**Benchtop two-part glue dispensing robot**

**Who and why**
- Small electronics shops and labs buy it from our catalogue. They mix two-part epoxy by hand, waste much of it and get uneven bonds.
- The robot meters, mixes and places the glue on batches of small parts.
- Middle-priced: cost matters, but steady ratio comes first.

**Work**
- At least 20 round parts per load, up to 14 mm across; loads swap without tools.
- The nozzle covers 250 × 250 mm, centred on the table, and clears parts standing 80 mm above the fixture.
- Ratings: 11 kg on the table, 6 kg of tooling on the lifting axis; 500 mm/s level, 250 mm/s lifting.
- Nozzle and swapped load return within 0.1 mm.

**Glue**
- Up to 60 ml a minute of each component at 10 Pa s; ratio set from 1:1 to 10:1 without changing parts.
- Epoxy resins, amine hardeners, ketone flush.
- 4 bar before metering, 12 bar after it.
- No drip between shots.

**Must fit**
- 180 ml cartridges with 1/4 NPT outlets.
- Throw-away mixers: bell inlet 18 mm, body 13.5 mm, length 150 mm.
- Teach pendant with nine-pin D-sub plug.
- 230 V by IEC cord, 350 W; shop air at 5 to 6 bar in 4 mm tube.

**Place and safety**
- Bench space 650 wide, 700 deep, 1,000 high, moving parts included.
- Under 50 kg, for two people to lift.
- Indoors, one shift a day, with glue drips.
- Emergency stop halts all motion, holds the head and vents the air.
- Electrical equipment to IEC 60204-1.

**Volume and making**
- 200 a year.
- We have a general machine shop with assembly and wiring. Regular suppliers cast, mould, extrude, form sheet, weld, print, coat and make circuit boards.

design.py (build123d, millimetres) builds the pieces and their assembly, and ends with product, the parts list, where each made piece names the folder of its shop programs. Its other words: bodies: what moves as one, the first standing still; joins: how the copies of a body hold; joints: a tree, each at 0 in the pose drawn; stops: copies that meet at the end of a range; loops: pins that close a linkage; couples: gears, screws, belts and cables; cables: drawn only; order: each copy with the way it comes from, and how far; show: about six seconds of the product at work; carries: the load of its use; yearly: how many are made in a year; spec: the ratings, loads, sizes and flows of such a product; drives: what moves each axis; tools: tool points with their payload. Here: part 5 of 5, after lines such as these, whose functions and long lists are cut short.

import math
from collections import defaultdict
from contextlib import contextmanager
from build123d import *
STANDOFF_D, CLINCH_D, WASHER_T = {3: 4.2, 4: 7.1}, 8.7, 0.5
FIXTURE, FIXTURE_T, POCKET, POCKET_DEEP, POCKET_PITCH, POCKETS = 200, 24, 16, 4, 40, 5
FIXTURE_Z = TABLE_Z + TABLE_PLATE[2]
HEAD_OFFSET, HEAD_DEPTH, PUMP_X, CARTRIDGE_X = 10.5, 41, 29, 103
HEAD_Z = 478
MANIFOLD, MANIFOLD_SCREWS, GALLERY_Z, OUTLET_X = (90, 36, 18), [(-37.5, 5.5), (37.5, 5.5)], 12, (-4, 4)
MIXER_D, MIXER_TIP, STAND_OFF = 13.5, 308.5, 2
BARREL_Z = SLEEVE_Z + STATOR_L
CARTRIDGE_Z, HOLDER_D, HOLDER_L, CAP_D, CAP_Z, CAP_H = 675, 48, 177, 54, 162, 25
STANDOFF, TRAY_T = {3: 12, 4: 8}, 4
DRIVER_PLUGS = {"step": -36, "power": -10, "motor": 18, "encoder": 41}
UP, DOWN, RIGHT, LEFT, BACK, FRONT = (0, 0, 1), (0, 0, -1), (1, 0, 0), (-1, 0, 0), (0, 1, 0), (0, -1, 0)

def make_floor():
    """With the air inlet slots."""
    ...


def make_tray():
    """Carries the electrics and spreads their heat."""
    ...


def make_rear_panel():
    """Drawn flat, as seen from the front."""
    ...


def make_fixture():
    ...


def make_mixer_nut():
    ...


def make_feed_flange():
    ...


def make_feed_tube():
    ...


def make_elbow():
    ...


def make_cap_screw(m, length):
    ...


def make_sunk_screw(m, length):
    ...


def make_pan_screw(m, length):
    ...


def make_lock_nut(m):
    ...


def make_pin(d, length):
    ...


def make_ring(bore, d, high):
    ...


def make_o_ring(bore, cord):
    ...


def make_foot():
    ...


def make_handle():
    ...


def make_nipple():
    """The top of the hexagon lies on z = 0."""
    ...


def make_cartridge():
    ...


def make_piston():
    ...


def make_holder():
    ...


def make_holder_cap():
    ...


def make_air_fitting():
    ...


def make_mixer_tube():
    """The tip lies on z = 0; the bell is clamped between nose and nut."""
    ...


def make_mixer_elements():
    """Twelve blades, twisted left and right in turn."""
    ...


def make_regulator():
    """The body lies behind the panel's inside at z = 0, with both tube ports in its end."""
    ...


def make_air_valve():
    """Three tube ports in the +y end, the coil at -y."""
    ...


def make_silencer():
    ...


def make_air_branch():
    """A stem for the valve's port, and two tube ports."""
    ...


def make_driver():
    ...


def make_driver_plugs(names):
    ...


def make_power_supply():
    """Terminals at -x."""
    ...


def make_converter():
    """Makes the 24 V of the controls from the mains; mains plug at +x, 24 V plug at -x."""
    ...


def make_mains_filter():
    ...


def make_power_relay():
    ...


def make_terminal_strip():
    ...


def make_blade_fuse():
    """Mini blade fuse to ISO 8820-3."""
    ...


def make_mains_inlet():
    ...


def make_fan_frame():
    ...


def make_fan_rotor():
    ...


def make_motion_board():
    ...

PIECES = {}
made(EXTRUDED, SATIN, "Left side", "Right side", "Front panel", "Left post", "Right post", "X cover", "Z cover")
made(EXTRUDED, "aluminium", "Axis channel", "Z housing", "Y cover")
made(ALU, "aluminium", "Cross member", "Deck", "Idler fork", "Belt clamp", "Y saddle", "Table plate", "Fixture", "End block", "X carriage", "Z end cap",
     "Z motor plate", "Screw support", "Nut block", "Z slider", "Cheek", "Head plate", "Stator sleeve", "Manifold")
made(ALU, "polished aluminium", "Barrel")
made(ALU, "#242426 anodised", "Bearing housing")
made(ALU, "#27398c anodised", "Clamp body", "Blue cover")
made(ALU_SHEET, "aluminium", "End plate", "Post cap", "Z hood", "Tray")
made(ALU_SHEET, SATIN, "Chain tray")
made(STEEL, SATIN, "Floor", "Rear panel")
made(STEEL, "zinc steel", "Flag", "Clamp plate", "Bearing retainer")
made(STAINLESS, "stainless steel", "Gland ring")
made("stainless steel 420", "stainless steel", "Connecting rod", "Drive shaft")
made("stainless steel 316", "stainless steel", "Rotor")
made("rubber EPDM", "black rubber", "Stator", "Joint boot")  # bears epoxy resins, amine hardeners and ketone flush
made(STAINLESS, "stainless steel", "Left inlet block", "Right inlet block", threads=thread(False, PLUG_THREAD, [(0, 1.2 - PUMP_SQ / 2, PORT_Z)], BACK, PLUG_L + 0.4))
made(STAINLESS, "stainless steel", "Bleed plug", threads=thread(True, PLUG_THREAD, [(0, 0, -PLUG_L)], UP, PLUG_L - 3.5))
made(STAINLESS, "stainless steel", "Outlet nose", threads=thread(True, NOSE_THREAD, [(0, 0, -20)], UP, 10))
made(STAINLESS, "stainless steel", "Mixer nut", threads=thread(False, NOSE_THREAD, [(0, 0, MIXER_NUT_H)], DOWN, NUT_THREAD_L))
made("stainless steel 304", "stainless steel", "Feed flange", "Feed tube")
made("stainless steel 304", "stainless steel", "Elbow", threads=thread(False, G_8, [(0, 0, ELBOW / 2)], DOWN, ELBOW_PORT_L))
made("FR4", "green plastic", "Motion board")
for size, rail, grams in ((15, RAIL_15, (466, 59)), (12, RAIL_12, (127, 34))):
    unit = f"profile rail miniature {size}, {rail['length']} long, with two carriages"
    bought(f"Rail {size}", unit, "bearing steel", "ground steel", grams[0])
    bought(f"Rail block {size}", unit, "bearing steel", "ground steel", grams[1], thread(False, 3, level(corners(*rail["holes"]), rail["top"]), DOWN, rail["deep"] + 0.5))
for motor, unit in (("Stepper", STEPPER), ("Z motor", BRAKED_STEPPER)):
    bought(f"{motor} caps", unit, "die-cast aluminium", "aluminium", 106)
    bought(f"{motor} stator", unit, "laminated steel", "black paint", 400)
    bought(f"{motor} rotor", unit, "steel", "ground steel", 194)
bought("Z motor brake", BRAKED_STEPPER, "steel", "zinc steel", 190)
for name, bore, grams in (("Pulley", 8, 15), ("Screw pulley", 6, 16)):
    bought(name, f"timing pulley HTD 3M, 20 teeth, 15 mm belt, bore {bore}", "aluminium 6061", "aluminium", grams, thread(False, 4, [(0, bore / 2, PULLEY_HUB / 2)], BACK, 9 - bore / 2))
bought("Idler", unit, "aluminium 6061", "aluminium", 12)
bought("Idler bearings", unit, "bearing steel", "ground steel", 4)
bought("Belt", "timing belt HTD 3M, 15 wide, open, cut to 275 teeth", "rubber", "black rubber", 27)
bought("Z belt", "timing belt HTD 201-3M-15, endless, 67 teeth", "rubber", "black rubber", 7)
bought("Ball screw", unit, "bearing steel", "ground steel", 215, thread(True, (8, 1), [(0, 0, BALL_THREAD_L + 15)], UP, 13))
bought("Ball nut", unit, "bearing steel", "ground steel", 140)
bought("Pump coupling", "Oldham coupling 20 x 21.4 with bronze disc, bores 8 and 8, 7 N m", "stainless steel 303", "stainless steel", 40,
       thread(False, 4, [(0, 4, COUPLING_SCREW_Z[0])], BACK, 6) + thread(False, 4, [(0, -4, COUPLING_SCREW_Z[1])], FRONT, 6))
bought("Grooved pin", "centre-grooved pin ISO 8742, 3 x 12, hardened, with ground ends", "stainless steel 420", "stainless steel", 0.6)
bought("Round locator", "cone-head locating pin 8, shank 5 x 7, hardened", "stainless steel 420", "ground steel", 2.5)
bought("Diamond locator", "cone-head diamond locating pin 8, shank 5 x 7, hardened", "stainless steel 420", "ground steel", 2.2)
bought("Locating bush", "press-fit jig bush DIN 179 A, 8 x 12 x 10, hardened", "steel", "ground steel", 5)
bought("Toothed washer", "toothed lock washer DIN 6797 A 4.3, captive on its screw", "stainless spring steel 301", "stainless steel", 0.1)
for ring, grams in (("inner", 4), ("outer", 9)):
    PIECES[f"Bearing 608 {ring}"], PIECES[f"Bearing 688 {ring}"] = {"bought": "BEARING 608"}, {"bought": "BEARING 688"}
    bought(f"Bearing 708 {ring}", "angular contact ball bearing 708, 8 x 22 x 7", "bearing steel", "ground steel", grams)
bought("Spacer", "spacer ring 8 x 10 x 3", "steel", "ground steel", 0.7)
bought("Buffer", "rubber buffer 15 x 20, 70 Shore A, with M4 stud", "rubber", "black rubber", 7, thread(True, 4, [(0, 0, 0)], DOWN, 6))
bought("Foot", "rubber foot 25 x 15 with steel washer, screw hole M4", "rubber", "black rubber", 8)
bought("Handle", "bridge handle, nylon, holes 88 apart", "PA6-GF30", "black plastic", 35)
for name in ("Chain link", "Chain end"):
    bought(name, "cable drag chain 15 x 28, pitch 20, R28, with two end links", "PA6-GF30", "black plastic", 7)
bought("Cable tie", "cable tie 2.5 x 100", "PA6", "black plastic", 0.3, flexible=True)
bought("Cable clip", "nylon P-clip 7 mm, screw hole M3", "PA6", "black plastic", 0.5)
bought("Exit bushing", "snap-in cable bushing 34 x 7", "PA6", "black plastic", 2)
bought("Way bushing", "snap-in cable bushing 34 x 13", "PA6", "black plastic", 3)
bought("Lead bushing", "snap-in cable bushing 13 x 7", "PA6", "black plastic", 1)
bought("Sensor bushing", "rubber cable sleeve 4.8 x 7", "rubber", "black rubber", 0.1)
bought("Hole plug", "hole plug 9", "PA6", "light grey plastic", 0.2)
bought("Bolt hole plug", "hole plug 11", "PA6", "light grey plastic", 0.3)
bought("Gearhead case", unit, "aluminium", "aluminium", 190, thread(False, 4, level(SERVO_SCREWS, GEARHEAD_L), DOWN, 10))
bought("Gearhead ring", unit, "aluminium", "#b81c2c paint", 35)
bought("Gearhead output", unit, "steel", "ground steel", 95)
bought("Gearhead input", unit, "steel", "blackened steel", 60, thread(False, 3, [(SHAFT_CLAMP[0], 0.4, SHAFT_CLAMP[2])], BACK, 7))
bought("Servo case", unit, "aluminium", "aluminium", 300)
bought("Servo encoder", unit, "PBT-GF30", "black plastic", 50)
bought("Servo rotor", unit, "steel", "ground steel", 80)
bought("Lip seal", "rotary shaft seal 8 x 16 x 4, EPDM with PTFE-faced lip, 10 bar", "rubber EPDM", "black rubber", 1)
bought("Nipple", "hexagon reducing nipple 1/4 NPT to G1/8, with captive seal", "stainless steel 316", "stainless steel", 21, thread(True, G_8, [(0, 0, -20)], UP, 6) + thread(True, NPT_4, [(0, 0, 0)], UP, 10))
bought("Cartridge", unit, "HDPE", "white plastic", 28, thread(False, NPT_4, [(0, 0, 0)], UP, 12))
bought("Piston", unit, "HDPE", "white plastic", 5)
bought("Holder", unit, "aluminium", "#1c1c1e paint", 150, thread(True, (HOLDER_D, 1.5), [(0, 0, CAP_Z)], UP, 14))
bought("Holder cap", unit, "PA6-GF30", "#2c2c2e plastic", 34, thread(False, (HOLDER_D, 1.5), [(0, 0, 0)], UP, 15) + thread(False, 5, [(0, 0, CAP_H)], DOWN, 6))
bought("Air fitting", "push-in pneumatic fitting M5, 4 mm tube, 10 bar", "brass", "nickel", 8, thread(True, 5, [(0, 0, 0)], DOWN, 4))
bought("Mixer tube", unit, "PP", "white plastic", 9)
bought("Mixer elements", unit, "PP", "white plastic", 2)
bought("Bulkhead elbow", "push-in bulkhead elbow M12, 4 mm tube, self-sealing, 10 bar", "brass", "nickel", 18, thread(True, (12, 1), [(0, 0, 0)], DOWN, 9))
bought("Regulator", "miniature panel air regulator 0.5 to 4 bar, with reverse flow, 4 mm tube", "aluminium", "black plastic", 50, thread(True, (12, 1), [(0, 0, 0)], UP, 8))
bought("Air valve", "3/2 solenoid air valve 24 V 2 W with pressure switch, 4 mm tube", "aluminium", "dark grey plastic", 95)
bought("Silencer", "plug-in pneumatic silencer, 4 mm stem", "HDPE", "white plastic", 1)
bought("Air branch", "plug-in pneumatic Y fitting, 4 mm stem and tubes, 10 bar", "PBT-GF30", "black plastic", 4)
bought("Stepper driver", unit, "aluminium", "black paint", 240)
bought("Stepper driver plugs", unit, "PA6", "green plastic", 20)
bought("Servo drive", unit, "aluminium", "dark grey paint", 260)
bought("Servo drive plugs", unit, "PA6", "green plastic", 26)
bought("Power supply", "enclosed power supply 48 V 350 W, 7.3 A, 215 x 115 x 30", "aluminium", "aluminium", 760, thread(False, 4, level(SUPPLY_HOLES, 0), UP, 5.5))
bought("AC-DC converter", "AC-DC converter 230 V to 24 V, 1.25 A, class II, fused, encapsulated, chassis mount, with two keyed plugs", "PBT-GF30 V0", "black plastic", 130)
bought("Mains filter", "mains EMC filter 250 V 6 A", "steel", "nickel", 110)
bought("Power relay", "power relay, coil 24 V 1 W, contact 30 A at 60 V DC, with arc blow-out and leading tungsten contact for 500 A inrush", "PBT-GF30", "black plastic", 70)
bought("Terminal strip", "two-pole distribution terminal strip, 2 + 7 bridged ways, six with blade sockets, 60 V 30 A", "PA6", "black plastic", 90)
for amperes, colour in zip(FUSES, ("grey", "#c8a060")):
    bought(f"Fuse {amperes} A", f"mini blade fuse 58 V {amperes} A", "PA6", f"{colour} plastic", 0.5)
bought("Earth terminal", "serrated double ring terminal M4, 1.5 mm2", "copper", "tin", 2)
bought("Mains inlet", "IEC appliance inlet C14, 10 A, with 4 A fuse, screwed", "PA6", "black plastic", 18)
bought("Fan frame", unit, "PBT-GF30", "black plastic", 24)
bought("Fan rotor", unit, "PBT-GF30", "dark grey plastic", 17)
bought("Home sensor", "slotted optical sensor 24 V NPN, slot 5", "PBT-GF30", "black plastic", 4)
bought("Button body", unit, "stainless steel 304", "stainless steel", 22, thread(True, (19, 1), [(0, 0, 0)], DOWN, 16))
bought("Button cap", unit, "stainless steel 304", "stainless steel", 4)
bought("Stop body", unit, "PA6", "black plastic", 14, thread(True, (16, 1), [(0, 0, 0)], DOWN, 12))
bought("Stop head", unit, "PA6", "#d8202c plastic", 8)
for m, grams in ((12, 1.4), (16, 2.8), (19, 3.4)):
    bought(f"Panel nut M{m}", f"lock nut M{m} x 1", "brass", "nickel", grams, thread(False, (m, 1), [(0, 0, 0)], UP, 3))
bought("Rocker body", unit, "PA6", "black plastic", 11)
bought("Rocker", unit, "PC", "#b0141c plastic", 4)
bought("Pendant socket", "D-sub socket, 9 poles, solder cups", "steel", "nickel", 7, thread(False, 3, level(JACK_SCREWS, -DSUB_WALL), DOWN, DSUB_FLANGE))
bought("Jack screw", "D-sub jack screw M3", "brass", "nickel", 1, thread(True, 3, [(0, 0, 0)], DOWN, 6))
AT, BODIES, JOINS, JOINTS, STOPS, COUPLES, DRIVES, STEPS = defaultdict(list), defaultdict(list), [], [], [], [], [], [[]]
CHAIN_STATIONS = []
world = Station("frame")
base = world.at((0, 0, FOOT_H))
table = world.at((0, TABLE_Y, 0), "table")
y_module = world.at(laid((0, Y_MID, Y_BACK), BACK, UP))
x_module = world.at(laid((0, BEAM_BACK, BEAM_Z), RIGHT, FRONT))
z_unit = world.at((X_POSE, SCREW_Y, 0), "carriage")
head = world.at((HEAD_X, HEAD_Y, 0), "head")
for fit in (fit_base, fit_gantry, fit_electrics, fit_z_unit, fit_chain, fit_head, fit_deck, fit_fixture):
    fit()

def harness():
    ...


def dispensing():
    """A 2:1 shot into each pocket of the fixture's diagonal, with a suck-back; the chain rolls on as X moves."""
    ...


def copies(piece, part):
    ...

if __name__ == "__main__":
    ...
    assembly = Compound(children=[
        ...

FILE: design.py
        *copies("Feed flange", make_feed_flange()),  # Feed flange
        *copies("Cap screw M3x16", make_cap_screw(3, 16)),  # Cap screw M3x16
        *copies("Feed tube", make_feed_tube()),  # Feed tube
        *copies("Elbow", make_elbow()),  # Elbow
        *copies("Seal ring 11x1.5", make_o_ring(11, 1.5)),  # Seal ring 11x1.5
        *copies("Nipple", make_nipple()),  # Nipple
        *copies("Holder", make_holder()),  # Holder
        *copies("Cartridge", make_cartridge()),  # Cartridge
        *copies("Piston", make_piston()),  # Piston
        *copies("Holder cap", make_holder_cap()),  # Holder cap
        *copies("Air fitting", make_air_fitting()),  # Air fitting
        *copies("Mixer tube", make_mixer_tube()),  # Mixer tube
        *copies("Mixer elements", make_mixer_elements()),  # Mixer elements
        *copies("Mixer nut", make_mixer_nut()),  # Mixer nut
        *copies("Floor", make_floor()),  # Floor
        *copies("Standoff M4", make_ring(4, STANDOFF_D[4], STANDOFF[4])),  # Standoff M4
        *copies("Tray", make_tray()),  # Tray
        *copies("Standoff M3", make_ring(3, STANDOFF_D[3], STANDOFF[3])),  # Standoff M3
        *copies("Earth stud", make_pin(4, 12)),  # Earth stud
        *copies("Lock nut M4", make_lock_nut(4)),  # Lock nut M4
        *copies("Converter stud", make_pin(4, 15)),  # Converter stud
        *copies("AC-DC converter", make_converter()),  # AC-DC converter
        *copies("Power supply", make_power_supply()),  # Power supply
        *copies("Pan screw M4x8", make_pan_screw(4, 8)),  # Pan screw M4x8
        *copies("Mains filter", make_mains_filter()),  # Mains filter
        *copies("Power relay", make_power_relay()),  # Power relay
        *copies("Terminal strip", make_terminal_strip()),  # Terminal strip
        *copies("Fuse 2 A", make_blade_fuse()),  # Fuse 2 A
        *copies("Fuse 5 A", make_blade_fuse()),  # Fuse 5 A
        *copies("Air valve", make_air_valve()),  # Air valve
        *copies("Silencer", make_silencer()),  # Silencer
        *copies("Air branch", make_air_branch()),  # Air branch
        *copies("Stepper driver", make_driver()),  # Stepper driver
        *copies("Stepper driver plugs", make_driver_plugs(("step", "power", "motor"))),  # Stepper driver plugs
        *copies("Servo drive", make_driver()),  # Servo drive
        *copies("Servo drive plugs", make_driver_plugs(DRIVER_PLUGS)),  # Servo drive plugs
        *copies("Motion board", make_motion_board()),  # Motion board
        *copies("Foot", make_foot()),  # Foot
        *copies("Rear panel", make_rear_panel()),  # Rear panel
        *copies("Mains inlet", make_mains_inlet()),  # Mains inlet
        *copies("Sunk screw M3x10", make_sunk_screw(3, 10)),  # Sunk screw M3x10
        *copies("Lock nut M3", make_lock_nut(3)),  # Lock nut M3
        *copies("Fan frame", make_fan_frame()),  # Fan frame
        *copies("Fan rotor", make_fan_rotor()),  # Fan rotor
        *copies("Fan screw", make_pan_screw(4.8, 13)),  # Fan screw
        *copies("Regulator", make_regulator()),  # Regulator
        *copies("Fixture", make_fixture()),  # Fixture
        *copies("Handle", make_handle()),  # Handle
    ])

product = {
    "name": "Benchtop two-part glue dispensing robot",
    "yearly": 200,

    "pieces": PIECES,
    "bodies": dict(BODIES),
    "joins": JOINS,
    "joints": JOINTS,
    "stops": STOPS,
    "loops": [{"between": [CHAIN_STATIONS[-2].body, "carriage"], "at": CHAIN_STATIONS[-1].point(0, 0, 0), "axis": BACK}],
    "couples": COUPLES,
    "drives": DRIVES,
    # The head itself uses up the 6 kg that Z is rated for; here the rating is counted on top of it
    "tools": [{"on": "Head plate-1", "at": head.point(0, 0, MIXER_TIP), "payload_kg": 6},
              {"on": "Fixture-1", "at": table.point(0, 0, FIXTURE_Z + FIXTURE_T), "payload_kg": 11}],
    "carries": [{"on": ["Fixture-1"], "newtons": 108}],
    # 230 V, 3.3 A: inlet with 4 A fuse > rocker (both poles) > filter > supply and AC-DC converter, each in two-core cable of 0.75 mm2.
    # Earth, in one unbroken run: inlet > rear panel > left side > tray > supply > front panel > right side > rear cross member. From there the deck's lids by
    # toothed washers; the floor by its standoffs; posts and beam by the sides' clinch nuts and by bolts whose heads lie on the posts' bare insides.
    # 48 V, 7.3 A: supply > the strip's two bridged ways (2 x 1.5 mm2). It feeds the drives alone, as it dips when the relay closes on their capacitors.
    # 24 V, 1.25 A: AC-DC converter > motion board (1 A, 0.25 mm2), which feeds relay coil, brake, valve, fan and sensors, and makes its own 5 V and 3.3 V.
    # 48 V drive rail, 6.6 A: the two bridged ways > 30 A relay > the strip's seven bridged ways > three stepper drivers (Z 1.9 A, X and Y 1.1 A each,
    # 5 A fuses, 0.5 mm2), two servo drives (1.25 A each, 5 A fuses, 1 mm2) and the board's rail input (2 A fuse), whose return ties the two rails' minus.
    # The stop button's contact feeds the relay coil, the Z brake and the air valve: pressed, it cuts the drives, brakes Z and vents both air outlets.
    # It also feeds the 5 V of all step inputs, so no drive steps even if the relay sticks; the rail input then reports that, and bars the next start.
    # Y, X and Z motors (4.2 A): four-core cables of 0.5 mm2 from their 5.6 A drivers; X goes up the right post, Z up the left one and through the chain.
    # Pump servos and encoders: a power cable and a shielded cable each, from servo drives A and B through the chain.
    # Motion board: step and direction to the five drivers, but never to Z and a pump at once, which keeps the inlet under 350 W;
    # outputs for brake, valve and fan; inputs for three home sensors, three buttons,
    # the stop, the drive rail and the pressure switch; RS-232 and 24 V to the pendant socket. Every cable holds all cores of its part, supply and return.
    # Air: rear inlet > valve > Y branch > two regulators > chain > two self-sealing outlets on the carriage; switched off, the valve vents them
    # through its silencer. The hoses to the cartridge caps are unplugged:
    # the caps then vent the pistons and the pumps draw by suction, 0.4 bar for glue of 10 Pa s at 60 ml a minute. Thicker glue needs the hoses.
    "cables": harness(),
    "order": STEPS[0],
    "show": dispensing(),
    "spec": {
        "grams": 40000,
        "size": [514, None, 878],
        "volts": 230,
        "watts": 350,
        # cartridge to pump, and pump to nozzle; between them the rotor carries the glue in sealed cavities
        "flows": [{"of": "glue", "bar": bar, "in": head.point(*a), "out": head.point(*b)} for s in (-1, 1) for bar, a, b in (
            (4, (s * CARTRIDGE_X, 0, CARTRIDGE_Z + 20), (s * PUMP_X, 6, BARREL_Z + 10)), (12, (s * PUMP_X, 0, HEAD_Z + GALLERY_Z), (0, 0, MIXER_TIP + 3)))],
    },
}
